A technical college's contest team needs a remote-controlled wheeled robot that throws flying discs at a target. The college workshop builds one for one season. Students carry it, load it and stand beside it, so the thrower needs a guard that takes a 20 N push from a hand. The operator must see where the robot points before throwing.

It works indoors on a dusty, rough hall floor. Power and commands come by cable from the team's hand box. Money matters, but a middle-priced machine is acceptable if students can repair it between rounds.

The workshop turns, mills, saws, drills, welds and prints plastics. Local suppliers cast, mould, cut and fold sheet, wind springs and make circuit boards, and catalogue parts arrive within days.

| Need | Target or limit |
|---|---|
| Yearly volume | 1 |
| Start size, width × length × height | at most 1000 × 1000 × 700 mm |
| Mass with four discs, without cable | at most 8.4 kg |
| Discs carried | 4, each 235 mm across, 24 mm high, 105 g |
| Throw | 2 to 10 m |
| Accuracy | 3 of 4 discs in a 1 m circle at 5 m |
| Disc height on leaving | at least 400 mm, to clear the field's edge |
| Elevation | level to 20° in 10 s; holds without power |
| Rate | one disc every 4 s |
| Driving | at least 0.4 m/s; quarter turn in 4 s |
| Supply | 12 V, behind a 60 A fuse |
| Emergency stop | on robot and box; thrower at rest within 5 s |

**Design reasoning**

**What the throw asks for**

A disc without spin tumbles, so the thrower must give spin as well as speed. Two opposed driven wheels would pass on their full rim speed but no spin. I roll the disc between driven wheels on the right and a fixed rail with a rubber strip on the left. It leaves at half the rim speed. A 160 mm wheel at 2100 rpm has a rim speed of 17.6 m/s, which gives 8.8 m/s.

One wheel would have to do this over about 74 mm of contact, with a mean force of 0.105 × 8.8² / (2 × 0.074) = 55 N. Two wheels in line, the rear one at 1500 rpm, need about 28 N each. I take two, 187 mm apart.

The gap from tread to strip is 231.5 mm, so a 235 mm disc is squeezed 3.5 mm. Slots in the beam under the wheels move each end 2 mm either way, because the right squeeze can only be found by throwing.

**Wheels that keep their speed**

Each flywheel is turned from 6061 aluminium, with a 3 mm web and a 4 mm rim. A 10 mm silicone tread is cast on the grooved rim and turned true. Rim and tread weigh about 0.45 kg at 72 mm radius, so the front wheel stores ½ × 0.0023 × 220² = 56 J. A disc carries off at most 0.105 × 8.8² = 8 J.

Two 608 bearings, 25 mm between centres, carry each wheel from below, with the disc pressing about 18 mm above the upper one. A 60 W motor with a 5:1 head hangs under each spindle. Housing, spacer and motor plate share a 35 mm pilot, so they line up without adjustment.

Students load discs close behind these wheels. Bare treads would run at 17.6 m/s within reach of a hand from above or behind, so 0.9 mm sheet covers both sides. The upper sheet lies 7 mm over the treads, on tabs screwed to the guard and to the deck's right ladder rail. A 20 N push amid its 166 mm span bends a strip 100 mm wide by 20 × 166³ / (48 × 70 000 × 6.3) = 4.3 mm.

**Four discs in a one-metre box**

Four discs in a row take 940 mm and leave no room for a thrower. Stacked, they nest by 2.4 mm and stand 89 mm high in a rolled drum. A pusher with a 235 mm stroke meets the lowest one after 8.5 mm and slides it to 25 mm past its first touch on the rear wheel. Its top passes 4.6 mm under the next disc's rim.

At the pusher's 157 mm/s, an M8 screw would have to turn at 7500 rpm. Cords on 20 mm winding diameter need only 150 rpm, from a 10 W gearmotor through 50 and 40 acetal teeth. The motor's 0.5 N m becomes 0.4 N m at the winch, or 40 N of cord pull; I count on 35 N. Springs keep the cords tight. The motor's bracket also carries the winch shaft, which fixes the gears' centre distance.

**Aiming without a turret**

A turret adds a large bearing and a motor to a machine short of mass. The front wheels run against each other instead, and the robot swings about its free rear axle. With 800 mm track and 500 mm wheelbase, moments balance when each front tyre drives with 0.78 of its friction. At 9.6 kg evenly spread and a friction of 0.9, that is 0.78 × 0.9 × 23.5 N × 0.06 m = 0.99 N m. The 15 W gearmotors give 1 N m at 80 rpm, and the swing is about 0.5 rad/s. A laser module on the truss marks the heading.

**Raising the thrower**

The launcher hinges at the rear of the truss. Even if its estimated 6.0 kg, discs included, all sat at the flywheels, 450 mm ahead of the hinge, it would need 6.0 × 9.81 × 0.45 = 26.5 N m. A gearmotor on the hinge would have to hold that, or need a brake. An M8 screw holds by thread friction, about 0.15 against a slope of 0.055.

The 25 W motor gives the screw 0.28 N m, or about 340 N at a thread friction of 0.15. Level is the worst place, since the links rise only 55 mm in 239 mm: 340 × 0.23 × 0.391 m = 31 N m. Less sliding friction I count on 27 N m. Raising puts the screw in tension. A 608 bearing takes the thrust, and the nut slides on acetal.

**A truss from stock lengths**

The sides lean 35°, which joins a wide track to a narrow launch floor 460 mm up. A welded frame would distort and be hard to alter. For one robot I saw 6063 angle and tube, mostly of 10 to 20 mm, and drill it in jigs for M3 screws. Crush sleeves line the tubes wherever a screw clamps across both walls, so that tightening doesn't flatten them.

Plates that join several directions, such as the wheel plates and side rails, are laser cut from 1.9 mm 5052 and folded. Their bends need radii and relief notches. Round parts are turned, with bearing seats bored in one chucking. Motors, bearings, tyres, couplings, sensors and fasteners are bought.

**Wires across a hinge**

The relay board sits under the launch floor, and the hand box's cable ends at a socket in the left side rail. Wires to the launcher cross in slack loops beside the pitch axis. If every motor starts at once they draw 2 × 17 + 2 × 3.9 + 6.2 + 2.5 = 50.5 A, under the fuse. Either stop button drops all relays, which part the flywheel motors from the supply and short them as brakes.

**Building and mending**

The truss is screwed together first, then gets its wheels, screw drive and board. The launcher is built on the bench: floor, spindles, flywheels, then the deck with winch and drum. The flywheel cover then slides in from the right, and its nuts are reached from below. Two M6 pivot screws and two lower link screws join it to the truss. With its wires freed, it comes off the same way. A key reaches the set screw on each flywheel motor's shaft through a hole in the motor spacer.

**Check against the brief**

- Volume: met; one robot needs no moulded or cast frame part.
- Start size: met, 850 × 782 × 597 mm. Raised, it stands about 850 mm high.
- Mass: missed. My estimate is 9.2 kg empty and 9.6 kg loaded, 1.2 kg over. Two heavy flywheels and their drives are the price of the throw. Before release the robot must come down to 8.4 kg, discs, covers and stronger wheel gearmotors included, through lighter flywheels, truss and deck, though the wheels then slow more at each throw. Whether these parts can lose more than 1.2 kg and stay strong enough is still to be checked.
- Discs: met, four.
- Throw: to be tested. At 8.8 m/s, 25° and 0.72 m release height, a body without lift lands at 7.3 m; 10 m depends on the disc's lift. Level, it would land at 2.7 m, so 2 m needs slower wheels, set by knobs on the hand box.
- Accuracy: to be tested. The flywheels have no speed feedback, and must get it if the discs scatter more.
- Leaving height: met, 460 mm when level, its lowest.
- Elevation: 25° in about 8 s by motor speed, and it holds unpowered. The lifting margin at level is thin and to be tested.
- Rate: met by motor speed, 3 s out and back; meanwhile the flywheel motors, at 44 and 31 W, easily restore the 8 J.
- Driving: 0.5 m/s, met. The quarter turn works out at 3.2 s, but the motors have almost no torque to spare for it, and the flywheels load the right front tyre beyond an even share. Its motor then needs more than 1 N m, so the tyre loads must be worked out and stronger gearmotors chosen to suit; to be tested.
- Supply: met with the present motors, about 51 A at worst with the control circuit; to be worked out again for the stronger wheel gearmotors.
- Emergency stop: the robot carries one button, and its circuit takes the one on the team's hand box; braking should take about 4 s, to be tested.
- Guard push: missed, because the guard is incomplete. The sheet has 11 mm to the treads at the side, 9 mm with the wheels slid out, 7 mm above and 45 mm behind, where the push is to be tested. The wheels are open below and toward the disc's path, which a hand reaches between the deck's rails, and the winch gears are uncovered, so hands must stay off while it is live. With students beside it that isn't enough: before anyone runs it, it must get covers under the flywheels, over the disc's path and round the gears, tested with the same 20 N push. A floor under the wheels has to clear the motors and their cables. At about 0.15 kg it would bring the load at level to 6.15 × 9.81 × 0.45 = 27 N m, all that I count on, so the launcher must get lighter first. All these covers add to the load on the pitch screw, so its lift is to be tested with them on. The model doesn't have these covers yet, and it still has the heavier flywheels, truss and deck.
- Aim mark: met for direction by the laser. It stays level with the truss, so it doesn't show the elevation; for that the launcher still needs a scale at its hinge.
- Price: not costed; parts and outside work must be priced before ordering.
- Floor: to be tested. The truss clears it by about 23 mm and the bearings are shielded, but the relay board and pitch screw lie open to dust and need covers.
- Repair: to be timed; four screws and the wires free the launcher.

design.py (build123d, millimetres) builds the pieces and their assembly, and ends with product, the parts list, where each made piece names the folder of its shop programs. Its other words: bodies: what moves as one, the first standing still; joins: how the copies of a body hold; joints: a tree, each at 0 in the pose drawn; stops: copies that meet at the end of a range; loops: pins that close a linkage; couples: gears, screws, belts and cables; rolls: how it runs on the floor; springs: their two ends; cables: drawn only; order: each copy with the way it comes from, and how far; show: about six seconds of the product at work; along: threaded on before the wire is fixed; bends: pressed aside as the other moves; yearly: how many are made in a year; spec: the ratings, loads, sizes and flows of such a product; drives: what moves each axis; tools: tool points with their payload. Part 1 of 4:

FILE: design.py
"""Flying-disc launcher for a college robot contest: a splayed truss on four tyres, and a launcher that pitches on it."""

import math
from collections import namedtuple
from functools import cache

from build123d import *


X, Y, Z = Vector(1, 0, 0), Vector(0, 1, 0), Vector(0, 0, 1)
LEFT, RIGHT, FRONT, REAR = -1, 1, -1, 1
SIDES, ENDS = (LEFT, RIGHT), (FRONT, REAR)
CORNERS = [(side, end) for end in ENDS for side in SIDES]
Section = namedtuple("Section", "kind w h wall", defaults=(0, 0))

# ---------------------------------------------------------------- stock and fasteners
LEAF, THIN, SHEET, PLATE, THICK, HEAVY = 0.3, 0.91, 1.52, 1.9, 3.04, 4.76
BEND_R = {LEAF: 1.2, THIN: 1, SHEET: 1.6, PLATE: 2.5}
EDGE = 0.4  # lead-in on turned pieces
FIT, PRESS, SLEEVE_PLAY = 0.05, 0.02, 0.2  # running play, off the shaft; interference; round a crush sleeve
END_LAP = 6  # metal beyond the last hole of a strut or strap
CLEARANCE = {3: 3.4, 4: 4.5, 6: 6.6}
PITCH = {3: 0.5, 4: 0.7, 5: 0.8, 6: 1, 8: 1.25}
NUT = {3: (5.5, 2.4, 4), 4: (7, 3.2, 5), 5: (8, 2.7, 0), 6: (10, 5.2, 7), 8: (13, 6.8, 9.2)}  # across flats, height, height with nylon ring
SCREW_LENGTHS, LONGEST_PAN_HEAD = {3: (8, 10, 12, 16, 20, 25, 30, 35, 40, 45), 4: (30, 50), 6: (30,)}, 35
SPACER = {3: Section("tube", 6, wall=1.3), 4: Section("tube", 8, wall=1.7), 6: Section("tube", 10, wall=1.7)}  # spacers, and crush sleeves in tubes
SHORT_SPACER, RAIL_SPACER, BOARD_SPACER = 5, 8, 10
WASHER, WIDE_WASHER = (3.2, 7, 0.5), (4.3, 9, 0.8)
BEARING_626, BEARING_608 = (6, 10.2, 19, 6), (8, 12.5, 22, 7)  # bore, inner ring, outside, width
SHAFT_D, SHAFT_FLAT, SHAFT_ROOT = 6, 2.5, 8  # D-shaft of all gearmotors
COUPLING_D, COUPLING_L, COUPLING_SCREW = 20, 25, 6

# ---------------------------------------------------------------- truss
END_Y, BEAM_TOP = 300, 455
BEAM = Section("angle", 20, 15, 1.5)
FRONT_BEAM_HALF, FRONT_BEAM_HOLE_X = 115, 80
REAR_BEAM_HALF = 94
ANGLE = Section("angle", 15, 15, 1.5)  # legs and ties
GAUGE = 8.5  # hole line from the heel of an angle
LEAN, SHOULDER = 35, (82, 438)  # each side of the truss leans in from the upright, through this x and z
GUSSET_Y = END_Y - BEAM.wall
LEG_Y = GUSSET_Y - PLATE
LEG_TOP, LEG_FOOT = -18, 457  # places on the slope count down from the shoulder
LEG_HOLES = (-13, 21, 428, 450)
GUSSET_X = 87
LEG_WINDOW, LEG_WINDOW_PITCH, LEG_WINDOW_FIRST, LEG_WINDOWS = 9, 14, 107, 22
KNEE_WINDOW, KNEE_X, KNEE_W = 17, 299, 14
TIE_X, SIDE_TIE_Z, END_TIE_Z = 358, 27, 32
SIDE_TIE_HALF, END_TIE_HALF = 284, 356
SIDE_TIE_HOLES, END_TIE_HOLES = (194, 277), (320, 340)
BRACE, BRACE_X, BRACE_Y = Section("rect", 12, 2), 268, 215
RAIL_Z, RAIL_SHELF, RAIL_WEB, RAIL_HALF, RAIL_SHELF_Y = 378, 18, 21.5, 296, (-279, 187)
RAIL_FIN_BOLT, RAIL_FIN_STEP, RAIL_BELLY = 2, 12, (80, 10)  # place of its screw on the slope; its lowest height; length and depth under its root
STRUT_TOP, STRUT_FOOT = 88, 463
STRUT, STRUT_FLAT = Section("tube", 10, wall=1), 20
STRUT_FOOT_Y, STRUT_TOP_Y = 219, {LEFT: -215, RIGHT: 65}
DIAGONAL, DIAGONAL_FOOT_Y, DIAGONAL_TOP_Y = Section("box", 10, 10, 1), -197, 160
STAY, STAY_GAUGE, STAY_TOP_Y = Section("angle", 12, 12, 1.2), 7, 115
STAY_WINDOW, STAY_WINDOW_PITCH, STAY_WINDOWS = 6, 11, 31

# ---------------------------------------------------------------- road wheels
TYRE_D, TYRE_W, TYRE_SHOULDER = 120, 50, 11
AXLE_Y, AXLE_Z, TYRE_X = 250, TYRE_D / 2, 400
LUG_L, LUG_W, LUG_H, LUG_SKEW, LUGS = 34, 6, 5, 30, 14
RIM_D, RIM_W, RIM_WEB, HEX, HEX_L = 58, 44, 3, 12, 5  # model-car wheel, 12 mm hexagon with an M4 nut
PLATE_TAB, PLATE_TAB_L, PLATE_TOP, PLATE_HOLE, PLATE_RELIEF = (187, 228), 26, 83, 16, 3
PLATE_GUSSET = ((34, 62), (313, 90), (345, 64), 326)  # z of its bend; inner top corner; outer corner; x of its peak
WHEEL_HOUSING, WHEEL_HOUSING_BORE = ((42, 3), (24, 23)), ((19, 24.5), (16, 1.5))  # steps of diameter and length
WHEEL_BOLT_R, WHEEL_MOTOR_GAP = 16, 30
WHEEL_RING, WHEEL_RING_BORE = ((18.9, 12.5),), ((16, 12.5),)
AXLE_RING, AXLE_RING_BORE = ((9, 3),), ((6.1, 3),)
AXLE_X, AXLE_FLAT = 345, 11.5
AXLE = ((6, 39.4), (10, 3.6), (HEX, HEX_L - 0.2), (4, 10.2))
COLLAR_D, COLLAR_L = 20, 12
WHEEL_GEARBOX, WHEEL_MOTOR, WHEEL_MOTOR_UP, WHEEL_SHAFT_L = (38, 44, 14), (30, 42, 6), 6, 15.5

# ---------------------------------------------------------------- pitch drive
PIVOT_Y, PITCH_RANGE = 311, 25
LUG, LUG_X, LUG_H_Z = Section("angle", 40, 20, 3), 95, (437, 460)
LUG_ROUND = 9  # the yoke passes 1.8 over it at full pitch
BUSH_L, LINK_BUSH_L, BUSH_FLANGE = 3.8, 5.5, 1.5
PIVOT_BUSH, PIVOT_BUSH_BORE, PIVOT_EYE = ((9 - FIT, BUSH_L), (13, BUSH_FLANGE)), ((6.1, BUSH_L + BUSH_FLANGE),), 9
LINK_BUSH, LINK_BUSH_BORE, LINK_EYE = ((7 - FIT, LINK_BUSH_L), (11, BUSH_FLANGE)), ((4.1, LINK_BUSH_L + BUSH_FLANGE),), 7
TUBE = Section("box", 15, 15, 1)  # cross bars, runners and posts
BAR_HALF, BAR_BOLT_X, BAR_Y = 119, 112, (-116, 42, 176.5, -23)
SPINE, SPINE_Y, SPINE_BOLT_X = Section("box", 30, 10, 1), (-123, 184), 8
SPINE_TOP = RAIL_Z + SPINE.h
NUT_SLIDE = 2  # acetal strip on the spine; it bears the nut and keeps it from turning
SLIDE_TOP = SPINE_TOP + NUT_SLIDE
ROD_D, ROD_Z, ROD_Y, ROD_L = 8, 403, -106, 290
BLOCK_W, BLOCK_H = 25, 30
END_BLOCK, END_BLOCK_BORE = Section("rect", BLOCK_W, 12), 11
JOURNAL = ((END_BLOCK_BORE - 2 * FIT, 10),)
THRUST_BLOCK, THRUST_Y, THRUST_HOLE, THRUST_BOLT_X = Section("rect", 38, 15), -85, 19, 10.5
RETAINER, RETAINER_BOLT_X = (THRUST_BLOCK.w, 28), 15
NUT_BLOCK, NUT_BLOCK_H = Section("rect", BLOCK_W, 24), 26
LIFT_BLOCK, LIFT_BLOCK_Z, LIFT_BOLT_X = Section("rect", BLOCK_W, 20), (428, 457), 7
LINK_L, LINK_W, LINK_GAP, LINK_TIE = 245, 12, 26, 60
LINK_TOP, LINK_FOOT_Z = (-80, 450), 395
NUT_Y = LINK_TOP[0] + math.sqrt(LINK_L**2 - (LINK_TOP[1] - LINK_FOOT_Z) ** 2)
NUT_TRAVEL = NUT_Y - BAR_Y[1] - (END_BLOCK.h + NUT_BLOCK.h) / 2
PITCH_PLATE, PITCH_PLATE_BOLT_X = (84, 55), 19
PITCH_MOTOR, PITCH_MOTOR_BOLTS, PITCH_SHAFT_L = ((28, 22), (25, 30), (22, 6)), 10, 18
PITCH_COUPLING_Y = -119.5
SENSOR_D, SENSOR_L, SENSOR_PITCH, PITCH_SENSOR_Z = 5, 42, 0.5, 412.5
MAGNET, MAGNET_SEAT = (4, 3), 4.1
SENSOR_RANGE, SENSOR_GAP, PITCH_COAST = 4, 2, 0.5  # from the magnet: where a sensor switches, and what is left at the stop; the nut's run-on

# ---------------------------------------------------------------- launch floor
ARM, ARM_Z, ARM_Y, ARM_X = Section("box", 20, 20, 1.2), 435, (-100, 70, 350), (-136, 286)
ARM_TOP, ARM_BOTTOM = ARM_Z + ARM.h / 2, ARM_Z - ARM.h / 2
RUNNER_X, RUNNER_Y, ACCESS = 103, (-END_Y, 375), 7
RUNNER_LIP = 17  # rests on the front beam when the launcher is level
RUNNER_Z, FLOOR = ARM_TOP + TUBE.h / 2, ARM_TOP + TUBE.h
WALL, WALL_Y, WALL_HOLES = Section("rect", 25, 2), (-312, 95), (-240, -20)
WALL_X = RUNNER_X + TUBE.w / 2 + RAIL_SPACER
GRIP, GRIP_Y = (9, 2), (-275, 15)
POST_IN = WALL_X + WALL.h
POST_X = POST_IN + TUBE.w / 2
POST_Y = (ARM_Y[0] - (ARM.w + TUBE.w) / 2, ARM_Y[1] + (ARM.w + TUBE.w) / 2, ARM_Y[2] + (ARM.w + TUBE.w) / 2)
FRONT_POST = Section("box", 12, 12, 1)
TAB, TAB_L, TAB_MITRE = Section("angle", 30, 15, 1.5), 26, 30

# ---------------------------------------------------------------- flywheels
FLY_X, FLY_Y, FLY_Z, FLY_H = 195, (-232, -45), 448, 45
FLY_D, TREAD_T, FLY_RIM, FLY_WEB, FLY_WEB_Z, FLY_BLEND = 160, 10, 4, 3, 10, 3
RIM_GROOVE, RIM_GROOVE_PITCH, RIM_GROOVES = (4, 1.5), 9.5, 3  # width and depth; they key the cast tread to the rim
TREAD = Section("tube", FLY_D, wall=TREAD_T + FLY_RIM / 2)  # less the rim
HUB_PILOT, HUB_BOLT_R = 16, 14.5
FLYWHEEL = ((FLY_D - 2 * TREAD_T, FLY_H),)
FLY_RECESS = FLYWHEEL[0][0] - 2 * FLY_RIM
FLYWHEEL_BORE = ((FLY_RECESS, FLY_WEB_Z), (HUB_PILOT, FLY_WEB), (FLY_RECESS, FLY_H - FLY_WEB_Z - FLY_WEB))
HUB, HUB_BORE = ((12, 5), (HUB_PILOT - PRESS, FLY_WEB), (38, 5), (19, 15)), ((8, 28),)
KEY, KEY_L, KEY_DEPTH, KEY_Z = 2, 12, 1.2, 465  # DIN 6885 key
SPINDLE_Z, SPINDLE_FLAT = 405, 12
SPINDLE = ((6, 13), (12, 3), (8, 58), (8, 14))  # the last step is threaded M8
PILOT, SPIGOT_L, FLANGE_D = 35, 4, 56  # one pilot diameter centres housing, spacer and motor plate
SPINDLE_HOUSING, SPINDLE_HOUSING_BORE = ((PILOT - FIT, SPIGOT_L), (FLANGE_D, 4), (30, 25.5)), ((22, 32), (18, 1.5))
OUTER_RING, OUTER_RING_BORE, INNER_RING, INNER_RING_BORE = ((21.9, 18),), ((19, 18),), ((12, 18),), ((8.1, 18),)
BEARING_CAP = (SPINDLE_HOUSING_BORE[1][0], PILOT - 0.3, SHEET)
SPINDLE_BEAM, SPINDLE_BEAM_Y, SPINDLE_BEAM_BOLT_X = Section("box", 50, 20, 1.5), (-262, 82), 13  # closed, so that it doesn't twist
NIP_SET, NIP_ACCESS, NUT_STRIP, NUT_STRIP_L = 2, 12, Section("rect", 10, 6), 36  # the beam's slots move each end so far either way
SPINDLE_BOLT, MOTOR_SPACER, MOTOR_SPACER_BORE = 16.5, ((38, 34.5),), ((PILOT, 5), (32, 25.4), (PILOT, 4.1))
SPINDLE_BEAM_HOLES = (PILOT + 0.2, MOTOR_SPACER[0][0] + 1)  # in its top and its bottom
MOTOR_PLATE = ((FLANGE_D, 3), (PILOT - FIT, 2))
FLY_MOTOR, FLY_MOTOR_BOLTS, FLY_SHAFT_L = ((36, 28), (35, 51), (30, 6)), 14, 18
FLY_MOTOR_VENT = 3
FLY_COUPLING_Z = 392
MOTOR_BOSS, MOTOR_THREAD, MOTOR_TAGS = (12, 1.4), 6, (18, 3)  # pilot; depth of the screws; spacing and length of the solder tags
MOTOR_PLATE_BORE = ((MOTOR_BOSS[0], MOTOR_PLATE[0][1] + MOTOR_PLATE[1][1]),)

# ---------------------------------------------------------------- guard
GUARD_X, GUARD_Z, GUARD_Y = 288, (382, 499), (-218, 105)
GUARD_ROLLS, GUARD_FLATS = ((70, 140), (80, 45)), (2, 16)  # angle and radius of each curve; the flat after it
GUARD_RAIL_Y, GUARD_HOLES, GUARD_HOLE_Z = (-217, 90), (-210, -150, -78, 45), 434
GUARD_STAY_W, GUARD_STAY_TAB, GUARD_STAY_GAP, GUARD_STAY_HOLE_Z = 13, 20, 17, 482
COVER_Z, COVER_X = 500, (POST_IN + THIN + BEND_R[THIN], GUARD_X + THIN - BEND_R[THIN])  # the sheet over the flywheels, between its bends
COVER_SIDE_Y, COVER_FRONT, COVER_REAR = (-302, -262), ((147, -346), (179, -357), (238, -336)), 79  # its front corners follow the guard
COVER_NOTCH = (POST_IN + TUBE.w + 2.5, POST_Y[0] - 10.5, POST_Y[0] + 10.5)  # round the right fore post
COVER_TAB_W, COVER_RAIL_TAB, COVER_GUARD_TAB = 16, (13, (-200, -90, 30)), (16, (-138, 50))  # length and places of its tabs
COVER_HOLE_Z = 490
REAR_COVER_X, REAR_COVER_Z, REAR_COVER_BOLT_X = (138, 285), (427, 499), (150, 245)

# ---------------------------------------------------------------- deck
DECK_Z, DECK_HALF = 517, 203
DECK_TOP = DECK_Z + BEAM.w
DECK_BOLT_Y, DECK_FACE_Z = -END_Y + GAUGE, 528
HORN, HORN_Y = Section("channel", 20, 15, 1.5), (-357, -215)
HORN_WINDOW, HORN_SIDE_WINDOWS, HORN_TOP_WINDOWS = 7, (-325, -306, -287), (-326, -307)
TIP, TIP_L, TIP_AT, TIP_TILT, TIP_HOLES = Section("angle", 25, 16, 1.5), 22, (-359, 539), 45, (12, 21)
HORN_PLATE_X, HORN_PLATE_Y = (140, 181), -270
DECK_RAIL, DECK_RAIL_Y = Section("box", 12, 12, 1), (-260, 361)
DECK_RAIL_X, DECK_RAIL_Z = DECK_HALF - HORN.wall - DECK_RAIL.w / 2, DECK_TOP - HORN.wall - DECK_RAIL.h / 2
DECK_RAIL_TOP, DECK_RAIL_BOTTOM = DECK_RAIL_Z + DECK_RAIL.h / 2, DECK_RAIL_Z - DECK_RAIL.h / 2
HOOD, HOOD_Y, HOOD_L, HOOD_TOP, HOOD_HOLES = Section("angle", 38, 32, 1.5), -243, 40, 562, (-252, -233)
LADDER, LADDER_Y = Section("channel", 35, 12, 1.5), (-298, 97)  # the two rails with lightening holes
LADDER_X, LADDER_BOLT_Z = POST_IN - LADDER.w / 2, 510
LADDER_WINDOW, LADDER_WINDOWS = 22, (-215, -179, -143, -72, -36, 0, 36)
CENTRE_RAIL, CENTRE_RAIL_Y = Section("box", 10, 20, 1.2), (-298, 68)
HOLD_DOWN, HOLD_DOWN_Y = Section("rect", 10, 10), (-298, 72)
ARCH_Y, ARCH_FOOT, ARCH_BOLT_Y, ARCH_HALF, ARCH_RISE = 70, 15, 59, 188, (7, 15)  # the cross member before the drum
REAR_MEMBER_Y = POST_Y[2] - TUBE.w / 2

# ---------------------------------------------------------------- magazine and discs
DISC_D, DISC_H, DISC_WALL, DISC_LIP, DISC_EDGE, DISCS = 235, 24, 1.5, 3.5, 10, 4
DISC_NEST = DISC_EDGE - math.sqrt(DISC_EDGE**2 - (DISC_EDGE - DISC_LIP) ** 2)  # a rim sinks so far over the shoulder below it
DISC_PITCH = DISC_H - DISC_NEST
DRUM_R, DRUM_TOP, GATE = 123, 597, 2
PUSHER_H, PUSHER_TOP = 15, FLOOR + 17  # 4.6 under the rim of the second disc
DRUM_Y, DRUM_BOTTOM = ARCH_Y + DRUM_R, PUSHER_TOP + GATE  # its skirt guides the lowest disc
DRUM_WINDOWS = ((65, 517), (78, FLOOR + DISC_H + GATE))  # half angle and top: before the stack, and round the disc that leaves
DRUM_BOLT_Z, DRUM_SEAM = 525, 0.4  # screws; gap in degrees
SEAM_STRAP, SEAM_STRAP_Z = 12, (484, 592)  # degrees and heights; bonded outside, so that the wall is smooth where the stack leans on it
CATCH_X, CATCH_W, CATCH_FOOT, CATCH_BOLT_X = 20, 6, (20, 11), 6  # leaf that holds the lowest disc in the drum with 2.4 N
CATCH_Y, CATCH_LEG, CATCH_TOE, CATCH_TOE_ANGLE = 65, 29, 8, 45
DRUM_BOLT_ANGLES = (-90, 0, 90)
DRUM_STAY_H, DRUM_STAY_FOOT, DRUM_STAY_BOLT_X = 12, 17, 137
DRUM_STAY_TENON = 8  # lies on the rear member

# ---------------------------------------------------------------- feed winch
WINCH_Y, WINCH_Z, WINCH_D, WINCH_HALF = -291, 557, 5, 201
WINCH_SHAFT = ((WINCH_D, 2 * WINCH_HALF),)
PILLAR, PILLAR_X, PILLAR_TOP, PILLAR_HOLE_X, PILLAR_HOLE_Z = Section("rect", 15, 15), (-167, 20.5, 167), 576, 3, 567
WINCH_BUSH = 8
BOW_RISE, BOW_H = 7, 8  # the arched brace between two pillars
MODULE, BACKLASH, GEAR_W, GEAR_X, GEAR_HUB = 0.8, 0.15, 8, 3, (18, 7)
GEAR_PIN = (2, 16)  # ISO 8752 spring pins
MOTOR_TEETH, WINCH_TEETH, MESH_TILT = 50, 40, 15
FEED_AXIS = Vector(0, WINCH_Y, WINCH_Z) + (-Y).rotate(Axis.X, -MESH_TILT) * (MODULE * (MOTOR_TEETH + WINCH_TEETH) / 2)
FEED_FACE_X, FEED_FOOT_X, FEED_FOOT_HOLES, FEED_BEND_Z = -8, -58, (-51, -17), (538, 549)
FEED_ARM_W, FEED_SEAT = 12, 7  # the bracket's arm round the winch shaft
FEED_BUSH, FEED_BUSH_BORE = ((FEED_SEAT + PRESS, 3), (11, 1)), ((WINCH_D + FIT, 4),)  # ISO 3547 flanged bush
FEED_MOTOR, FEED_MOTOR_BOLTS, FEED_SHAFT_L = ((34, 30), (28, 28), (26, 6)), 13, 20
CAGE_R, CAGE_EAR, CAGE_RING, CAGE_HOLE = 23, 5, 19, 28.5
SPOOL_X, SPOOL, SPOOL_CORE, SPOOL_FLANGE, SPOOL_GROOVE = 175, ((17, 9), (26, 16.5)), 19, 1.5, 6
SPOOL_BORE = ((WINCH_D, SPOOL[0][1] + SPOOL[1][1]),)
SPOOL_GROOVES = [(z, z + SPOOL_GROOVE) for z in (SPOOL[0][1] + SPOOL_FLANGE, SPOOL[0][1] + 2 * SPOOL_FLANGE + SPOOL_GROOVE)]
CORD, CORD_HOLE, CORD_HOLE_R = 1, 2, 11  # cords and their idlers
IDLER, IDLER_BORE, IDLER_GROOVE = ((16, 6),), ((6, 6),), (11, 2)
IDLER_AXLE, IDLER_AXLE_BORE = ((8, 1), (6 - FIT, 6.3)), ((3.3, 7.3),)
KEEPER_W, KEEPER_GAP, KEEPER_LEG = 10, 0.5, 5  # its gap to the idler's rim is half a cord
JOCKEY_AT = (-250, 551.5)

# ---------------------------------------------------------------- pusher
STROKE, BUMPER, BUMPER_GRIP = 235, (26, 20, 6), 0.4
SLIDER, SLIDER_L, SLIDER_WALL, SLIDER_PLAY, SLIDER_BOLT = Section("rect", 22, 35), 28, 7, 0.3, (5.5, 513.5)
SLIDER_BORE_Y = SLIDER.h / 2 - SLIDER_WALL - DECK_RAIL.h / 2
YOKE_Y = REAR_MEMBER_Y - ANGLE.w - BUMPER[2]
YOKE_Z, YOKE_FLAT, YOKE_WING = PUSHER_TOP - PUSHER_H / 2, (126, 148), (184, 207, 508.5, 518.5)
SKID, SKID_X, SKID_L, SKID_BOLT_X = Section("rect", 15, PUSHER_H), 106, 140, 4
NOSE, NOSE_HALF, NOSE_ACCESS = Section("box", 20, PUSHER_H, 1.2), 115, 6.5
YOKE_MAGNET, MAGNET_SUNK = (-POST_X, YOKE_Z), (HEAVY - MAGNET[1]) / 2
TENSIONER, TENSIONER_L, TENSIONER_BOLT_Y = Section("rect", 18, 10), 44, 8
TENSIONER_X, TENSIONER_OFF = 203, 6.5  # the cord's line, and how far it lies from the block's outer face
TENSIONER_BORE, TENSIONER_FLOOR, CORD_PIN_Y = 6.5, 3, 5  # the pin stands so far from the open end
CORD_SPRING, CORD_SPRING_L, CORD_SPRING_FREE = (0.6, 6.2, 14), 22, 40  # wire, outside and coils: 9 N in each loop of cord
PLUNGER, PLUNGER_BORE = ((4.6, 17), (6.3, 5)), ((CORD_HOLE, 22),)

# ---------------------------------------------------------------- laser and electrics
LASER_BRACKET, LASER_BRACKET_X, LASER_BRACKET_Z = Section("angle", 30, 12, 2), 2, (420, 452)
LASER_HOLES_X, LASER_HOLES_Z = (-22, -5), (444, 427)
LASER_BLOCK, LASER_BLOCK_Z = Section("rect", 30, 15), (393, 434)
LASER_D, LASER_L, LASER_OUT, LASER_Z = 12, 40, 12, 411
LASER_X = LASER_BRACKET_X - LASER_BLOCK.w / 2
THUMB_SCREW, THUMB_L = ((9, 5), (20, 4)), 12
REGULATOR, REGULATOR_HOLE_Z = (16, 22, 1.6), 399
BOARD, BOARD_X, BOARD_HOLES_X = (100, 304, 1.6), -70, (-99, -27)
BOARD_Y, BOARD_Z = (BAR_Y[0] + BAR_Y[2]) / 2, RAIL_Z + BOARD_SPACER
PLUGS = {  # centre on the board, poles and pitch; each row of pins lies along y
    "supply": (-42, 134, 2, 7.2), "front flywheel": (28, 45, 2, 5), "rear flywheel": (28, 98, 2, 5),
    "feed": (-43, -69, 2, 3.96), "pitch": (-43, -90, 2, 3.96), "right wheel": (-43, -111, 2, 3.96), "left wheel": (-43, -132, 2, 3.96),
    "stop": (45, 1, 2, 2.5), "control": (45, -26, 14, 2.5), "pusher forward": (45, -65, 3, 2.5), "pusher back": (45, -78, 3, 2.5),
    "pitch up": (45, -91, 3, 2.5), "pitch down": (45, -104, 3, 2.5), "laser": (45, -122, 2, 2.5),
}
SUPPLY_WIRE, MOTOR_WIRE, THIN_WIRE, SENSOR_CABLE, CONTROL_CABLE = 4.5, 2.2, 1.4, 2.5, 6  # outside diameters
LOOM_Z, LOOM_X, LOOM_Y, LOOM_BEND = 416, 141, 180, 25  # height over the board; beside the launcher; where it crosses the side rails
LOOM_SIDE_Z = {LEFT: 430, RIGHT: 410}  # on its way to the pitch axis; the left one passes over the tether's plug
HANK, HANK_R = (-68, -140, 416), 22  # coil of spare wire
CABLE_TIE, TIE_HEAD, TIE_SHARE, TIED_OUT, TIED_R = (2.5, 1), 4.5, 2 / 3, 7.6, 3  # band; head; place down the strut; the wires' distance and bundle
STOP_BRACKET, STOP_BRACKET_W, STOP_TOP, STOP_OUT, STOP_BOLT_Z = Section("angle", 40, 40, 3), 28, 527, 23, 497  # on the left rear post
SOCKET_PLACE = (250, 70)  # y and place on the slope of the left side rail
STOP_THREAD, STOP_DEPTH, SOCKET_THREAD, SOCKET_DEPTH, PANEL_NUT_H = 16, 28, 28, 16, 4


# ================================================================ places
def place(origin, x, y):
    """A piece's origin and its own x and y, in the product."""
    return Location(Plane(origin, x_dir=x, z_dir=x.cross(y)))


def upright(origin, z, x=None):
    """The place of a round piece by its axis."""
    return Location(Plane(origin, z_dir=z, x_dir=x))


def outward(side):
    """The normal of a leaning side of the truss."""
    return (side * X).rotate(Axis.Y, -side * LEAN)


def slope(side, y, down, out=0):
    """A point of a leaning side: down from the shoulder and out from the legs' flanges."""
    return Vector(side * SHOULDER[0], y, SHOULDER[1]) + (-Z).rotate(Axis.Y, -side * LEAN) * down + outward(side) * out


def between(a, b, normal):
    """The place of a strut from a to b whose own y is the normal."""
    return place((a + b) / 2, normal.cross((b - a).normalized()), normal)


def mid(span):
    return (span[0] + span[1]) / 2


def extent(span):
    return span[1] - span[0]


def overall(steps):
    return sum(step[1] for step in steps)


def ring(radius, count, first=0):
    return [(radius * math.cos(a), radius * math.sin(a)) for a in (math.radians(first + k * 360 / count) for k in range(count))]


def point(at, *local):
    return (at * Pos(*local)).position


def way_of(at, local):
    return point(at, *local) - at.position


def leg_hole(side, y, down):
    return slope(side, y, down, -GAUGE)


def strut_ends(side, foot_y, top_y, out):
    return slope(side, foot_y, STRUT_FOOT, out), slope(side, top_y, STRUT_TOP, out)


def hub_at(side, end, x, turn=0):
    """On the axle of a road wheel; its own z points away from the truss."""
    return upright((side * x, end * AXLE_Y, AXLE_Z), side * X, Z) * Rot(Z=turn)


def fly_at(y, z, turn=0):
    return Pos(FLY_X, y, z) * Rot(Z=turn)


def rod_at(y):
    return upright((0, y, ROD_Z), Y, Z)


def feed_at(x, turn=0):
    return upright(FEED_AXIS + x * X, X, -Y) * Rot(Z=turn)


def drum_point(angle, z, radius=DRUM_R - THIN):
    """Inside the drum; the angle counts from its front."""
    return Vector(0, DRUM_Y, z) + (-Y).rotate(Axis.Z, angle) * radius


def brace_ends(side):
    return Vector(side * BRACE_X, GAUGE - END_Y, SIDE_TIE_Z - BRACE.h), Vector(side * (TIE_X - GAUGE), -BRACE_Y, SIDE_TIE_Z - BRACE.h)


def knee_ends(side):
    y = GUSSET_Y - PLATE / 2
    return leg_hole(side, y, LEG_WINDOW_FIRST + KNEE_WINDOW * LEG_WINDOW_PITCH), Vector(side * KNEE_X, y, END_TIE_Z + GAUGE)


def fold(plane, start, end, angle, thickness, radius):
    """The plane of a flange that is bent off the edge from start to end of a sheet; a positive angle folds up."""
    a, b = plane.from_local_coords(start), plane.from_local_coords(end)
    edge = Plane(a, x_dir=b - a, z_dir=plane.z_dir)
    axis = thickness + radius if angle > 0 else -radius
    return Plane(edge.location * Pos(Z=axis) * Rot(X=angle) * Pos(Z=-axis)), edge, axis


FRONT_BEAM_AT, REAR_BEAM_AT = (place((0, end * END_Y, BEAM_TOP), -Z, -end * Y) for end in ENDS)
LEG_AT = {(s, e): place(slope(s, e * LEG_Y, mid((LEG_TOP, LEG_FOOT))), -outward(s), -e * Y) for s, e in CORNERS}
GUSSET_AT = [place((s * SHOULDER[0], e * (GUSSET_Y - PLATE / 2), SHOULDER[1]), s * X, Z) for s, e in CORNERS]
WHEEL_PLATE_AT = {(s, e): place((s * TIE_X, e * AXLE_Y, AXLE_Z), e * Y, Z) for s, e in CORNERS}
SIDE_TIE_AT = {s: place((s * TIE_X, 0, SIDE_TIE_Z), Z, -s * X) for s in SIDES}
END_TIE_AT = {e: place((0, e * END_Y, END_TIE_Z), Z, -e * Y) for e in ENDS}
BRACE_AT = [between(*brace_ends(s), Z) * Pos(Y=BRACE.h / 2) for s in SIDES]
KNEE_AT = [between(*knee_ends(s), Y) * Rot(90, 0, 90) for s in SIDES]
RAIL_ROOT_X = SHOULDER[0] + (SHOULDER[1] - RAIL_Z) * math.tan(math.radians(LEAN)) - BEND_R[PLATE] * math.tan(math.radians(90 - LEAN) / 2)
SIDE_RAIL_AT = {s: place((s * RAIL_ROOT_X, 0, RAIL_Z), -s * Y, s * X) for s in SIDES}
STRUT_ENDS = {s: strut_ends(s, -STRUT_FOOT_Y, STRUT_TOP_Y[s], PLATE + STRUT.w / 2) for s in SIDES}
DIAGONAL_ENDS = {s: strut_ends(s, DIAGONAL_FOOT_Y, DIAGONAL_TOP_Y, PLATE + DIAGONAL.h / 2) for s in SIDES}
STAY_ENDS = {s: strut_ends(s, STRUT_FOOT_Y, STAY_TOP_Y, 0) for s in SIDES}
STRUT_AT = {s: between(*STRUT_ENDS[s], outward(s)) for s in SIDES}
DIAGONAL_AT = {s: between(*DIAGONAL_ENDS[s], outward(s)) for s in SIDES}
STAY_AT = {s: between(*STAY_ENDS[s][::-s], -outward(s)) * Pos(X=-STAY_GAUGE) for s in SIDES}
CABLE_TIE_AT = [
    at * Pos(Z=(0.5 - TIE_SHARE) * (top - foot).length) * Rot(Z=turn)
    for at, (foot, top), turn in ((DIAGONAL_AT[LEFT], DIAGONAL_ENDS[LEFT], 0), (STRUT_AT[RIGHT], STRUT_ENDS[RIGHT], 180))
]
HOUSING_X, WHEEL_MOTOR_X = TIE_X + PLATE, TIE_X - WHEEL_MOTOR_GAP
AXLE_RING_X, RIM_X = HOUSING_X - overall(AXLE_RING), AXLE_X + overall(AXLE[:2])
WHEEL_SET_TURN = 60  # the set screws look out between two spacers

BAR_AT = [place((0, y, RAIL_Z - TUBE.h / 2), Y, Z) for y in BAR_Y]
SPINE_AT = place((0, mid(SPINE_Y), RAIL_Z + SPINE.h / 2), -X, Z)
END_BLOCK_Y = (BAR_Y[1], NUT_Y + (NUT_BLOCK.h + END_BLOCK.h) / 2)
END_BLOCK_AT = [Pos(0, y, SLIDE_TOP) for y in END_BLOCK_Y]
NUT_SLIDE_AT = Pos(0, mid(END_BLOCK_Y), SPINE_TOP)
JOURNAL_AT = rod_at(END_BLOCK_Y[1] - overall(JOURNAL) / 2)
THRUST_BLOCK_AT = Pos(0, THRUST_Y + THRUST_BLOCK.h / 2, SPINE_TOP)
RETAINER_AT = place((0, THRUST_Y, ROD_Z), X, Z)
NUT_BLOCK_AT = Pos(0, NUT_Y, SLIDE_TOP + FIT)
LIFT_BLOCK_AT = Pos(0, LINK_TOP[0], LIFT_BLOCK_Z[0])
PITCH_PLATE_Y = BAR_Y[0] - TUBE.w / 2
PITCH_PLATE_AT = place((0, PITCH_PLATE_Y, RAIL_Z - TUBE.h), X, Z)
PITCH_MOTOR_AT = rod_at(PITCH_PLATE_Y - SHEET)
LINK_ENDS = (Vector(0, *LINK_TOP), Vector(0, NUT_Y, LINK_FOOT_Z))
LINK_WAY = (LINK_ENDS[1] - LINK_ENDS[0]).normalized()
LINK_AT = [upright(LINK_ENDS[0] + s * X * LINK_GAP / 2, s * X, LINK_WAY) for s in SIDES]
LINK_BUSH_AT = [upright(at + s * X * BLOCK_W / 2, s * X) for at in LINK_ENDS for s in SIDES]
LUG_AT = {s: place((s * LUG_X, END_Y, mid(LUG_H_Z)), -s * X, Y) for s in SIDES}
PIVOT_BUSH_AT = [upright((s * (RUNNER_X - TUBE.w / 2), PIVOT_Y, RUNNER_Z), -s * X) for s in SIDES]
BOARD_AT = Pos(BOARD_X, BOARD_Y, BOARD_Z)
STOP_BRACKET_AT = place((-POST_X, POST_Y[2] + TUBE.w / 2, STOP_TOP), -Z, Y)
STOP_AT = Pos(STOP_BRACKET_AT.position + Y * STOP_OUT)
SOCKET_AT = upright(slope(LEFT, *SOCKET_PLACE, PLATE), outward(LEFT), Y)
LASER_BRACKET_AT = place((LASER_BRACKET_X, -END_Y, mid(LASER_BRACKET_Z)), -X, -Y)
LASER_BLOCK_AT = Pos(LASER_X, -END_Y + LASER_BLOCK.h / 2, LASER_BLOCK_Z[0])
LASER_AT = upright((LASER_X, -END_Y - LASER_OUT, LASER_Z), Y)
THUMB_AT = upright((LASER_X + LASER_D / 2 + THUMB_L, -END_Y + LASER_BLOCK.h / 2, LASER_Z), X)
REGULATOR_AT = place((LASER_X, -END_Y, REGULATOR_HOLE_Z), X, Z)

ARM_AT = [place((x, y, ARM_Z), Y, Z) for x, y in zip((mid(ARM_X), mid(ARM_X), 0), ARM_Y)]
RUNNER_AT = {s: place((s * RUNNER_X, mid(RUNNER_Y), RUNNER_Z), -X, Z) for s in SIDES}
WALL_AT = place((-WALL_X - WALL.h / 2, mid(WALL_Y), ARM_TOP + WALL.w / 2), Z, X)
GRIP_AT = upright((-WALL_X, mid(GRIP_Y), ARM_TOP + WALL.w - GRIP[0] / 2), X, Y)
POST_AT = {(s, k): Pos(s * POST_X, POST_Y[k], ARM_BOTTOM) for k in range(3) for s in SIDES}
FRONT_POST_AT = Pos(-POST_IN - FRONT_POST.w / 2, -END_Y - FRONT_POST.h / 2, ARM_TOP)
TAB_AT = place((-POST_IN - FRONT_POST.w, WALL_Y[0], ARM_TOP), -X, Z)
SPINDLE_BEAM_AT = place((FLY_X, mid(SPINDLE_BEAM_Y), ARM_BOTTOM - SPINDLE_BEAM.h / 2), X, -Z)
NUT_STRIP_AT = [place((FLY_X, y, ARM_TOP + NUT_STRIP.h / 2), Y, Z) for y in ARM_Y[:2]]
SPIGOT_Z, MOTOR_SPACER_Z = ARM_BOTTOM - SPIGOT_L, ARM_BOTTOM - SPINDLE_BEAM.wall - overall(MOTOR_SPACER)
FLY_PLATE_Z = MOTOR_SPACER_Z - MOTOR_PLATE[0][1]
HUB_Z = SPIGOT_Z + SPINDLE_HOUSING_BORE[0][1]
RIM_GROOVE_Z = [(FLY_H - RIM_GROOVE[0]) / 2 + (k - (RIM_GROOVES - 1) / 2) * RIM_GROOVE_PITCH for k in range(RIM_GROOVES)]
GUARD_RAIL_AT = place((GUARD_X, mid(GUARD_RAIL_Y), ARM_BOTTOM - BEAM.wall), Z, -X)
GUARD_AT = place((GUARD_X + THIN, GUARD_Y[0], GUARD_Z[0]), -Z, -Y)  # its own z points in at the flywheels


def guard_planes():
    """The straight side of the guard, then the flat after each curve."""
    planes = [Plane.XY.shift_origin((-extent(GUARD_Z), 0))]
    for (angle, radius), flat in zip(GUARD_ROLLS, (0, *GUARD_FLATS)):
        planes.append(fold(planes[-1], (0, flat), (extent(GUARD_Z), flat), angle, THIN, radius)[0])
    return planes


GUARD_END = GUARD_AT * guard_planes()[-1].location  # x down from its top edge, y along the stay, z in
STAY_TOP_Z = DECK_Z - LADDER.wall - GUARD_STAY_GAP
GUARD_STAY_AT = GUARD_END * Pos(GUARD_Z[1] - STAY_TOP_Z + SHEET, 0, THIN + SHEET + BEND_R[SHEET]) * Rot(Y=-90)
GUARD_STAY_L = (LADDER_X - point(GUARD_STAY_AT, GUARD_STAY_W / 2, 0, 0).X) / way_of(GUARD_STAY_AT, Y).X
FLY_COVER_AT = Pos(0, 0, COVER_Z)
REAR_COVER_AT = place((mid(REAR_COVER_X), ARM_Y[1] + ARM.w / 2 + THIN, mid(REAR_COVER_Z)), X, Z)

DECK_FRONT_AT = place((0, -END_Y, DECK_Z), Z, Y)
HORN_AT = {s: place((s * DECK_HALF, mid(HORN_Y), DECK_Z + HORN.w / 2), s * Z, -s * X) for s in SIDES}
TIP_AT_SIDE = [place((s * (DECK_HALF + TIP.wall), *TIP_AT), Y.rotate(Axis.X, -TIP_TILT), -s * X) for s in SIDES]
HORN_PLATE_AT = [place((s * DECK_HALF, -END_Y, DECK_Z - SHEET / 2), -s * X, Y) for s in SIDES]
DECK_RAIL_AT = [place((s * DECK_RAIL_X, mid(DECK_RAIL_Y), DECK_RAIL_Z), -X, Z) for s in SIDES]
HOOD_AT = place((DECK_HALF + HOOD.wall, HOOD_Y, HOOD_TOP), -Z, -X)
LADDER_AT = {s: place((s * LADDER_X, mid(LADDER_Y), DECK_Z), X, -Z) for s in SIDES}
CENTRE_RAIL_AT = place((0, mid(CENTRE_RAIL_Y), DECK_Z - CENTRE_RAIL.h / 2), -X, Z)
HOLD_DOWN_AT = place((0, mid(HOLD_DOWN_Y), DECK_Z - CENTRE_RAIL.h - HOLD_DOWN.h / 2), -X, Z)
ARCH_AT = Pos(0, ARCH_Y - SHEET - BEND_R[SHEET], DECK_Z)
REAR_MEMBER_AT = place((0, REAR_MEMBER_Y, DECK_RAIL_BOTTOM), -Z, -Y)
DRUM_AT = Pos(0, DRUM_Y, DRUM_BOTTOM)
SEAM_STRAP_AT = Pos(0, DRUM_Y, SEAM_STRAP_Z[0])
DRUM_STAY_AT = [place((s * DRUM_R, ARCH_Y + SHEET + BEND_R[SHEET], DRUM_BOLT_Z), -s * Z, -Y) for s in SIDES]
DISC_AT = [Pos(0, DRUM_Y, FLOOR + k * DISC_PITCH) for k in range(DISCS)]
CATCH_AT = Pos(CATCH_X, CATCH_Y, DECK_Z - LEAF)

PILLAR_Y = BEAM.wall - END_Y
PILLAR_AT = [Pos(x, WINCH_Y, DECK_Z + BEAM.wall) for x in PILLAR_X]
BOW_AT = place((mid(PILLAR_X[1:]) + PILLAR_HOLE_X, PILLAR_Y, PILLAR_HOLE_Z), X, Z)
FEED_BRACKET_AT = place((FEED_FACE_X - BEND_R[PLATE], PILLAR_Y + PLATE, FEED_BEND_Z[0]), X, Z)
FEED_BUSH_AT = upright((FEED_FACE_X + PLATE - FEED_BUSH[0][1], WINCH_Y, WINCH_Z), X)
CAGE_X = FEED_FACE_X - FEED_MOTOR[0][1]
MOTOR_GEAR_AT = feed_at(GEAR_X - GEAR_HUB[1], -MESH_TILT)  # a tooth points along its own x, and one at the winch gear
WINCH_GEAR_AT = upright((GEAR_X - GEAR_HUB[1], WINCH_Y, WINCH_Z), X, -Y) * Rot(Z=-MESH_TILT - 90 + 180 / WINCH_TEETH)
WINCH_SHAFT_AT = upright((-WINCH_HALF, WINCH_Y, WINCH_Z), X, way_of(WINCH_GEAR_AT, X))
GEAR_PIN_AT = [at * upright((-GEAR_PIN[1] / 2, 0, GEAR_HUB[1] / 2), X) for at in (WINCH_GEAR_AT, MOTOR_GEAR_AT)]
FEED_SHAFT_AT = feed_at(FEED_FACE_X, -MESH_TILT)
SPOOL_AT = [upright((s * SPOOL_X, WINCH_Y, WINCH_Z), s * X, Z) for s in SIDES]
IDLER_Y = REAR_MEMBER_Y - GAUGE
IDLER_AXLE_AT = [*(Pos(s * DECK_RAIL_X, IDLER_Y, DECK_RAIL_TOP + RAIL_SPACER) for s in SIDES), upright((DECK_HALF - BOARD_SPACER, *JOCKEY_AT), -X)]
IDLER_AT = [at * Pos(Z=IDLER_AXLE[0][1] + FIT) for at in IDLER_AXLE_AT]
*KEEPER_AT, WASHER_AT = (at * Pos(Z=overall(IDLER_AXLE)) for at in IDLER_AXLE_AT)
SLIDER_TOP = DECK_RAIL_TOP + SLIDER_WALL
SLIDER_AT = [place((s * DECK_RAIL_X, YOKE_Y - SLIDER_L / 2, SLIDER_TOP - SLIDER.h / 2), -X, Z) for s in SIDES]
BUMPER_AT = [place((s * DECK_RAIL_X, y, DECK_RAIL_Z), -X, Z) for y in (ARCH_Y, YOKE_Y) for s in SIDES]
YOKE_AT = place((0, YOKE_Y, YOKE_Z), -X, Z)
SKID_AT = [place((s * SKID_X, YOKE_Y + HEAVY + SKID_L / 2, YOKE_Z), -X, Z) for s in SIDES]
NOSE_AT = place((0, YOKE_Y - NOSE.w / 2, YOKE_Z), Y, Z)
CORD_Z = SLIDER_TOP + TENSIONER.h / 2
TENSIONER_AT = [place((s * (TENSIONER_X + TENSIONER_OFF - TENSIONER.w / 2), YOKE_Y, CORD_Z), s * X, s * Z) for s in SIDES]  # its own z runs forward
SPRING_SEAT_Y = YOKE_Y - TENSIONER_FLOOR
CORD_SPRING_AT = [upright((s * TENSIONER_X, SPRING_SEAT_Y, CORD_Z), -Y) for s in SIDES]
PLUNGER_AT = [at * Pos(Z=CORD_SPRING_L - PLUNGER[0][1]) for at in CORD_SPRING_AT]
CORD_PIN_AT = [upright((s * (TENSIONER_X + TENSIONER_OFF), YOKE_Y - TENSIONER_L + CORD_PIN_Y, CORD_Z), -s * X) for s in SIDES]
PLUNGER_RANGE = [PLUNGER[0][1] - CORD_SPRING_L, TENSIONER_L - TENSIONER_FLOOR - CORD_SPRING_L - PLUNGER[1][1] - CORD_PIN_Y - GEAR_PIN[0] / 2]
SENSOR_AT = [  # its own z runs from the sensing face to the lead: pitch up, pitch down, pusher forward, pusher back
    upright((0, BAR_Y[1] + END_BLOCK.h / 2 - SENSOR_GAP, PITCH_SENSOR_Z), -Y),
    upright((0, NUT_Y + NUT_BLOCK.h / 2 + SENSOR_RANGE - PITCH_COAST, PITCH_SENSOR_Z), Y),
    upright((YOKE_MAGNET[0], YOKE_Y + MAGNET_SUNK - STROKE - SENSOR_GAP, YOKE_MAGNET[1]), -Y),
    upright((YOKE_MAGNET[0], YOKE_Y + HEAVY - MAGNET_SUNK + SENSOR_GAP, YOKE_MAGNET[1]), Y),
]
SENSOR_NUT_AT = [
    *(upright((YOKE_MAGNET[0], y + e * TUBE.w / 2, YOKE_MAGNET[1]), e * Y, Z) for y in POST_Y[1:] for e in ENDS),
    *(upright((0, at.position.Y + e * END_BLOCK.h / 2, PITCH_SENSOR_Z), e * Y, X) for at, e in zip(END_BLOCK_AT, ENDS)),
]
MAGNET_AT = [
    *(upright((0, NUT_Y + e * NUT_BLOCK.h / 2, PITCH_SENSOR_Z), -e * Y) for e in ENDS),
    upright((YOKE_MAGNET[0], YOKE_Y + MAGNET_SUNK, YOKE_MAGNET[1]), Y),
]


# ================================================================ bolted joints
# The nuts of these screws have nylon rings; screws and set screws that end in metal go in with thread lock.
# Crush sleeves are bonded into their tubes at the bench.
Bolt = namedtuple("Bolt", "at way grip size length nut button sleeves", defaults=[False, ()])
Sleeve = namedtuple("Sleeve", "at way size long")


def bolt(at, way, grip, size=3, button=False):
    """A screw whose head bears at a point, with a nut beyond the grip."""
    need = round(grip, 1) + NUT[size][2] + PITCH[size]
    return Bolt(Vector(at), way, grip, size, next(n for n in SCREW_LENGTHS[size] if n >= need), True, button)


def screw(at, way, grip, length, size=3):
    """A screw into a tapped hole beyond the grip."""
    return Bolt(Vector(at), way, grip, size, length, False)


def sleeved(bolts, tube, under=0, from_tip=False):
    """Adds a crush sleeve: it goes in through one wall of a tube, so far under the head or short of the tip's end of the grip, and bears on the other."""
    long = round(tube.h - tube.wall, 1)
    mouth = lambda b: (b.at + b.way * (b.grip - under), -b.way) if from_tip else (b.at + b.way * under, b.way)
    return [b._replace(sleeves=(*b.sleeves, Sleeve(*mouth(b), b.size, long))) for b in bolts]


def slope_bolts(ends, side, out, grip):
    return [bolt(at + outward(side) * out, -outward(side), grip) for at in ends]


def face_screws(at, radius, count, grip, length, first=0):
    return [screw(point(at, x, y, grip), -way_of(at, Z), grip, length) for x, y in ring(radius, count, first)]


GUSSET_Z = leg_hole(RIGHT, 0, LEG_HOLES[0]).Z
LUG_T = {FRONT: 0, REAR: LUG.wall}
SIDE_TIE_BOLTS = [bolt((s * HOUSING_X, e * y, SIDE_TIE_Z + GAUGE), -s * X, PLATE + ANGLE.wall) for s, e in CORNERS for y in SIDE_TIE_HOLES]
END_TIE_BOLTS = [bolt((s * x, e * END_Y, END_TIE_Z + GAUGE), -e * Y, ANGLE.wall + PLATE) for s, e in CORNERS for x in END_TIE_HOLES]
BRACE_BOLTS = [bolt(at, Z, BRACE.h + gap + ANGLE.wall) for s in SIDES for at, gap in zip(brace_ends(s), (SHORT_SPACER, 0))]
LEG_BOLTS = [bolt(leg_hole(s, e * GUSSET_Y, down), -e * Y, PLATE + ANGLE.wall) for s, e in CORNERS for down in LEG_HOLES[1:]]
BEAM_BOLTS = [
    *(bolt(leg_hole(s, e * (END_Y + LUG_T[e]), LEG_HOLES[0]), -e * Y, LUG_T[e] + BEAM.wall + PLATE + ANGLE.wall) for s, e in CORNERS),
    *(bolt((s * GUSSET_X, e * (END_Y + LUG_T[e]), GUSSET_Z), -e * Y, LUG_T[e] + BEAM.wall + PLATE) for s, e in CORNERS),
]
KNEE_BOLTS = [bolt(at + Y * (PLATE / 2 + t), -Y, PLATE + ANGLE.wall) for s in SIDES for at, t in zip(knee_ends(s), (0, ANGLE.wall))]
RAIL_HOLES = [*((s, e, STRUT_TOP) for s, e in CORNERS), *((s, REAR, RAIL_FIN_BOLT) for s in SIDES)]
RAIL_BOLTS = [bolt(slope(s, e * (LEG_Y - GAUGE), down, PLATE), -outward(s), PLATE + ANGLE.wall) for s, e, down in RAIL_HOLES]
STAY_BOLTS = [b for s in SIDES for b in slope_bolts(STAY_ENDS[s], s, PLATE, PLATE + STAY.wall)]
STRUT_BOLTS = [b for s in SIDES for b in slope_bolts(STRUT_ENDS[s], s, 2 * STRUT.wall - STRUT.w / 2, PLATE + 2 * STRUT.wall)]
DIAGONAL_BOLTS = [b for s in SIDES for b in slope_bolts(DIAGONAL_ENDS[s], s, DIAGONAL.h / 2, PLATE + DIAGONAL.h)]
HOUSING_GRIP = WHEEL_HOUSING[0][1] + PLATE
WHEEL_MOTOR_SCREWS = [b for s in SIDES for b in face_screws(hub_at(s, FRONT, WHEEL_MOTOR_X), WHEEL_BOLT_R, 3, HOUSING_GRIP + WHEEL_MOTOR_GAP, 40)]
HOUSING_BOLTS = [bolt(point(hub_at(s, REAR, TIE_X), x, y, HOUSING_GRIP), -s * X, HOUSING_GRIP) for s in SIDES for x, y in ring(WHEEL_BOLT_R, 3)]

BAR_BOLTS = [bolt((s * BAR_BOLT_X, y, RAIL_Z + PLATE), -Z, PLATE + TUBE.h) for y in BAR_Y for s in SIDES]
SPINE_BOLTS = [bolt((s * SPINE_BOLT_X, BAR_Y[0], SPINE_TOP), -Z, SPINE.h + TUBE.h) for s in SIDES]
END_BLOCK_SCREWS = [screw((s * SPINE_BOLT_X, y, RAIL_Z - TUBE.h), Z, TUBE.h + SPINE.h + NUT_SLIDE, 35) for y in END_BLOCK_Y for s in SIDES]
THRUST_SCREWS = [screw((s * THRUST_BOLT_X, THRUST_BLOCK_AT.position.Y, RAIL_Z), Z, SPINE.h, 16) for s in SIDES]
RETAINER_SCREWS = [screw((s * RETAINER_BOLT_X, THRUST_Y - THICK, ROD_Z), Y, THICK, 12) for s in SIDES]
PITCH_PLATE_BOLTS = [bolt((s * PITCH_PLATE_BOLT_X, PITCH_PLATE_Y - SHEET, RAIL_Z - TUBE.h / 2), Y, SHEET + TUBE.w) for s in SIDES]
PITCH_MOTOR_SCREWS = face_screws(PITCH_MOTOR_AT, PITCH_MOTOR_BOLTS, 2, SHEET, 6, 90)
LINK_SCREWS = [screw(point(at, 0, 0, overall(LINK_BUSH)), -way_of(at, Z), overall(LINK_BUSH), 12, 4) for at in LINK_BUSH_AT]
LINK_TIE_BOLTS = [bolt(point(LINK_AT[0], LINK_TIE, 0, HEAVY), X, LINK_GAP + 2 * HEAVY)]
PIVOT_BOLTS = [bolt((s * (RUNNER_X + TUBE.w / 2), PIVOT_Y, RUNNER_Z), -s * X, TUBE.w + overall(PIVOT_BUSH), 6) for s in SIDES]

BOARD_BOLTS = [bolt((x, y, BOARD_Z + BOARD[2]), -Z, BOARD[2] + BOARD_SPACER + TUBE.h) for y in BAR_Y for x in BOARD_HOLES_X]
LASER_BOLTS = [bolt((x, -END_Y - LASER_BRACKET.wall, LASER_HOLES_Z[0]), Y, LASER_BRACKET.wall + BEAM.wall) for x in LASER_HOLES_X]
LASER_SCREWS = [screw((x, -END_Y - LASER_BRACKET.wall, LASER_HOLES_Z[1]), Y, LASER_BRACKET.wall, 8) for x in LASER_HOLES_X]
REGULATOR_SCREWS = [screw(point(REGULATOR_AT, 0, 0, REGULATOR[2]), Y, REGULATOR[2], 8)]

RUNNER_BOLTS = [bolt((s * RUNNER_X, y, ARM_TOP + TUBE.wall), -Z, TUBE.wall + ARM.h) for y in ARM_Y for s in SIDES]
POST_BOLTS = [bolt((s * POST_X, y + e * TUBE.w / 2, ARM_Z), -e * Y, TUBE.w + ARM.w) for y, e in zip(POST_Y, (FRONT, REAR, REAR)) for s in SIDES]
WALL_GRIP = WALL.h + RAIL_SPACER + TUBE.w
WALL_BOLTS = [
    *(bolt((-POST_IN - TUBE.w, y, RUNNER_Z), X, TUBE.w + WALL_GRIP) for y in POST_Y[:2]),
    *(bolt((-POST_IN, y, RUNNER_Z), X, WALL_GRIP) for y in WALL_HOLES),
]
FRONT_POST_BOLTS = [
    bolt((-POST_IN - FRONT_POST.w - TAB.wall, FRONT_POST_AT.position.Y, ARM_TOP + GAUGE), X, TAB.wall + FRONT_POST.w + WALL.h),
    bolt((FRONT_POST_AT.position.X, -END_Y - FRONT_POST.h, DECK_FACE_Z), Y, FRONT_POST.h + BEAM.wall),
]
LIFT_SCREWS = [screw((s * LIFT_BOLT_X, ARM_Y[0] - ARM.w / 2, ARM_Z), Y, ARM.w, 30, 4) for s in SIDES]
NIP_GRIP = WIDE_WASHER[2] + SPINDLE_BEAM.wall + ARM.h
NIP_SCREWS = [screw((FLY_X + s * SPINDLE_BEAM_BOLT_X, y, ARM_TOP - NIP_GRIP), Z, NIP_GRIP, 30, 4) for y in ARM_Y[:2] for s in SIDES]
SPINDLE_TOP = SPIGOT_Z + overall(SPINDLE_HOUSING[:2])
SPINDLE_BOLTS = [bolt((FLY_X + s * SPINDLE_BOLT, y + e * SPINDLE_BOLT, SPINDLE_TOP), -Z, SPINDLE_TOP - FLY_PLATE_Z, 4) for y in FLY_Y for s, e in CORNERS]
FLY_MOTOR_SCREWS = [face_screws(fly_at(y, FLY_PLATE_Z), FLY_MOTOR_BOLTS, 4, overall(MOTOR_PLATE), 10) for y in FLY_Y]
HUB_SCREWS = [[screw((FLY_X + dx, y + dy, FLY_Z + FLY_WEB_Z), Z, FLY_WEB, 8) for dx, dy in ring(HUB_BOLT_R, 4, 45)] for y in FLY_Y]
GUARD_RAIL_BOLTS = [bolt((GUARD_X - GAUGE, y, ARM_TOP), -Z, ARM.h + BEAM.wall) for y in ARM_Y[:2]]
GUARD_BOLTS = [bolt((GUARD_X + THIN, y, GUARD_HOLE_Z), -X, THIN + BEAM.wall) for y in GUARD_HOLES]
GUARD_END_BOLTS = [bolt(point(GUARD_END, GUARD_Z[1] - GUARD_STAY_HOLE_Z, GUARD_FLATS[1] / 2 + 1, 0), way_of(GUARD_END, Z), THIN + SHEET)]
GUARD_STAY_BOLTS = [bolt(point(GUARD_STAY_AT, GUARD_STAY_W / 2, GUARD_STAY_L, DECK_Z - STAY_TOP_Z + SHEET), -Z, DECK_Z - STAY_TOP_Z + SHEET)]
COVER_RAIL_BOLTS = [bolt((POST_IN + THIN, y, LADDER_BOLT_Z), -X, THIN + LADDER.wall) for y in COVER_RAIL_TAB[1]]
COVER_GUARD_BOLTS = [bolt((GUARD_X + 2 * THIN, y, COVER_HOLE_Z), -X, 2 * THIN) for y in COVER_GUARD_TAB[1]]
REAR_COVER_BOLTS = [bolt((x, ARM_Y[1] + ARM.w / 2 + THIN, ARM_Z), -Y, THIN + ARM.w) for x in REAR_COVER_BOLT_X]

LADDER_BOLTS = [bolt((s * (POST_IN + TUBE.w), y, LADDER_BOLT_Z), -s * X, TUBE.w + LADDER.wall) for y in POST_Y[:2] for s in SIDES]
DECK_FRONT_BOLTS = [bolt((s * LADDER_X, DECK_BOLT_Y, DECK_Z + BEAM.wall), -Z, BEAM.wall + LADDER.wall) for s in SIDES]
ARCH_BOLTS = [bolt((s * LADDER_X, ARCH_BOLT_Y, DECK_Z + SHEET), -Z, SHEET + LADDER.wall) for s in SIDES]
CENTRE_SCREWS = [screw((0, y, DECK_Z + t), -Z, t + CENTRE_RAIL.h, 30) for y, t in ((DECK_BOLT_Y, BEAM.wall), (ARCH_BOLT_Y, SHEET))]
REAR_MEMBER_BOLTS = [
    bolt((s * POST_X, POST_Y[2] + TUBE.w / 2 + t, DECK_RAIL_BOTTOM - GAUGE), -Y, t + TUBE.w + ANGLE.wall) for s, t in ((LEFT, STOP_BRACKET.wall), (RIGHT, 0))
]
STOP_BOLTS = [bolt((-POST_X, POST_Y[2] + TUBE.w / 2 + STOP_BRACKET.wall, STOP_BOLT_Z), -Y, STOP_BRACKET.wall + TUBE.w)]
CATCH_BOLTS = [bolt((CATCH_X + s * CATCH_BOLT_X, ARCH_BOLT_Y, DECK_Z + SHEET), -Z, SHEET + LEAF) for s in SIDES]
HORN_PLATE_HOLES = [*((x, DECK_BOLT_Y) for x in HORN_PLATE_X), *((DECK_HALF - GAUGE, y) for y in (DECK_BOLT_Y, HORN_PLATE_Y))]
HORN_PLATE_BOLTS = [bolt((s * x, y, DECK_Z - SHEET), Z, SHEET + HORN.wall) for s in SIDES for x, y in HORN_PLATE_HOLES]
TIP_BOLTS = [bolt(point(at, along, 0, 0), way_of(at, Y), TIP.wall + HORN.wall) for at in TIP_AT_SIDE for along in TIP_HOLES]
HORN_BOLTS = [bolt((s * (DECK_HALF + t), y, DECK_RAIL_Z), -s * X, t + HORN.wall + DECK_RAIL.w) for s, t in ((LEFT, 0), (RIGHT, HOOD.wall)) for y in HOOD_HOLES]
DECK_RAIL_BOLTS = [bolt((s * DECK_RAIL_X, ARCH_BOLT_Y, DECK_RAIL_TOP), -Z, DECK_RAIL_TOP - DECK_Z) for s in SIDES]
IDLER_STACK = THIN + overall(IDLER_AXLE) + RAIL_SPACER
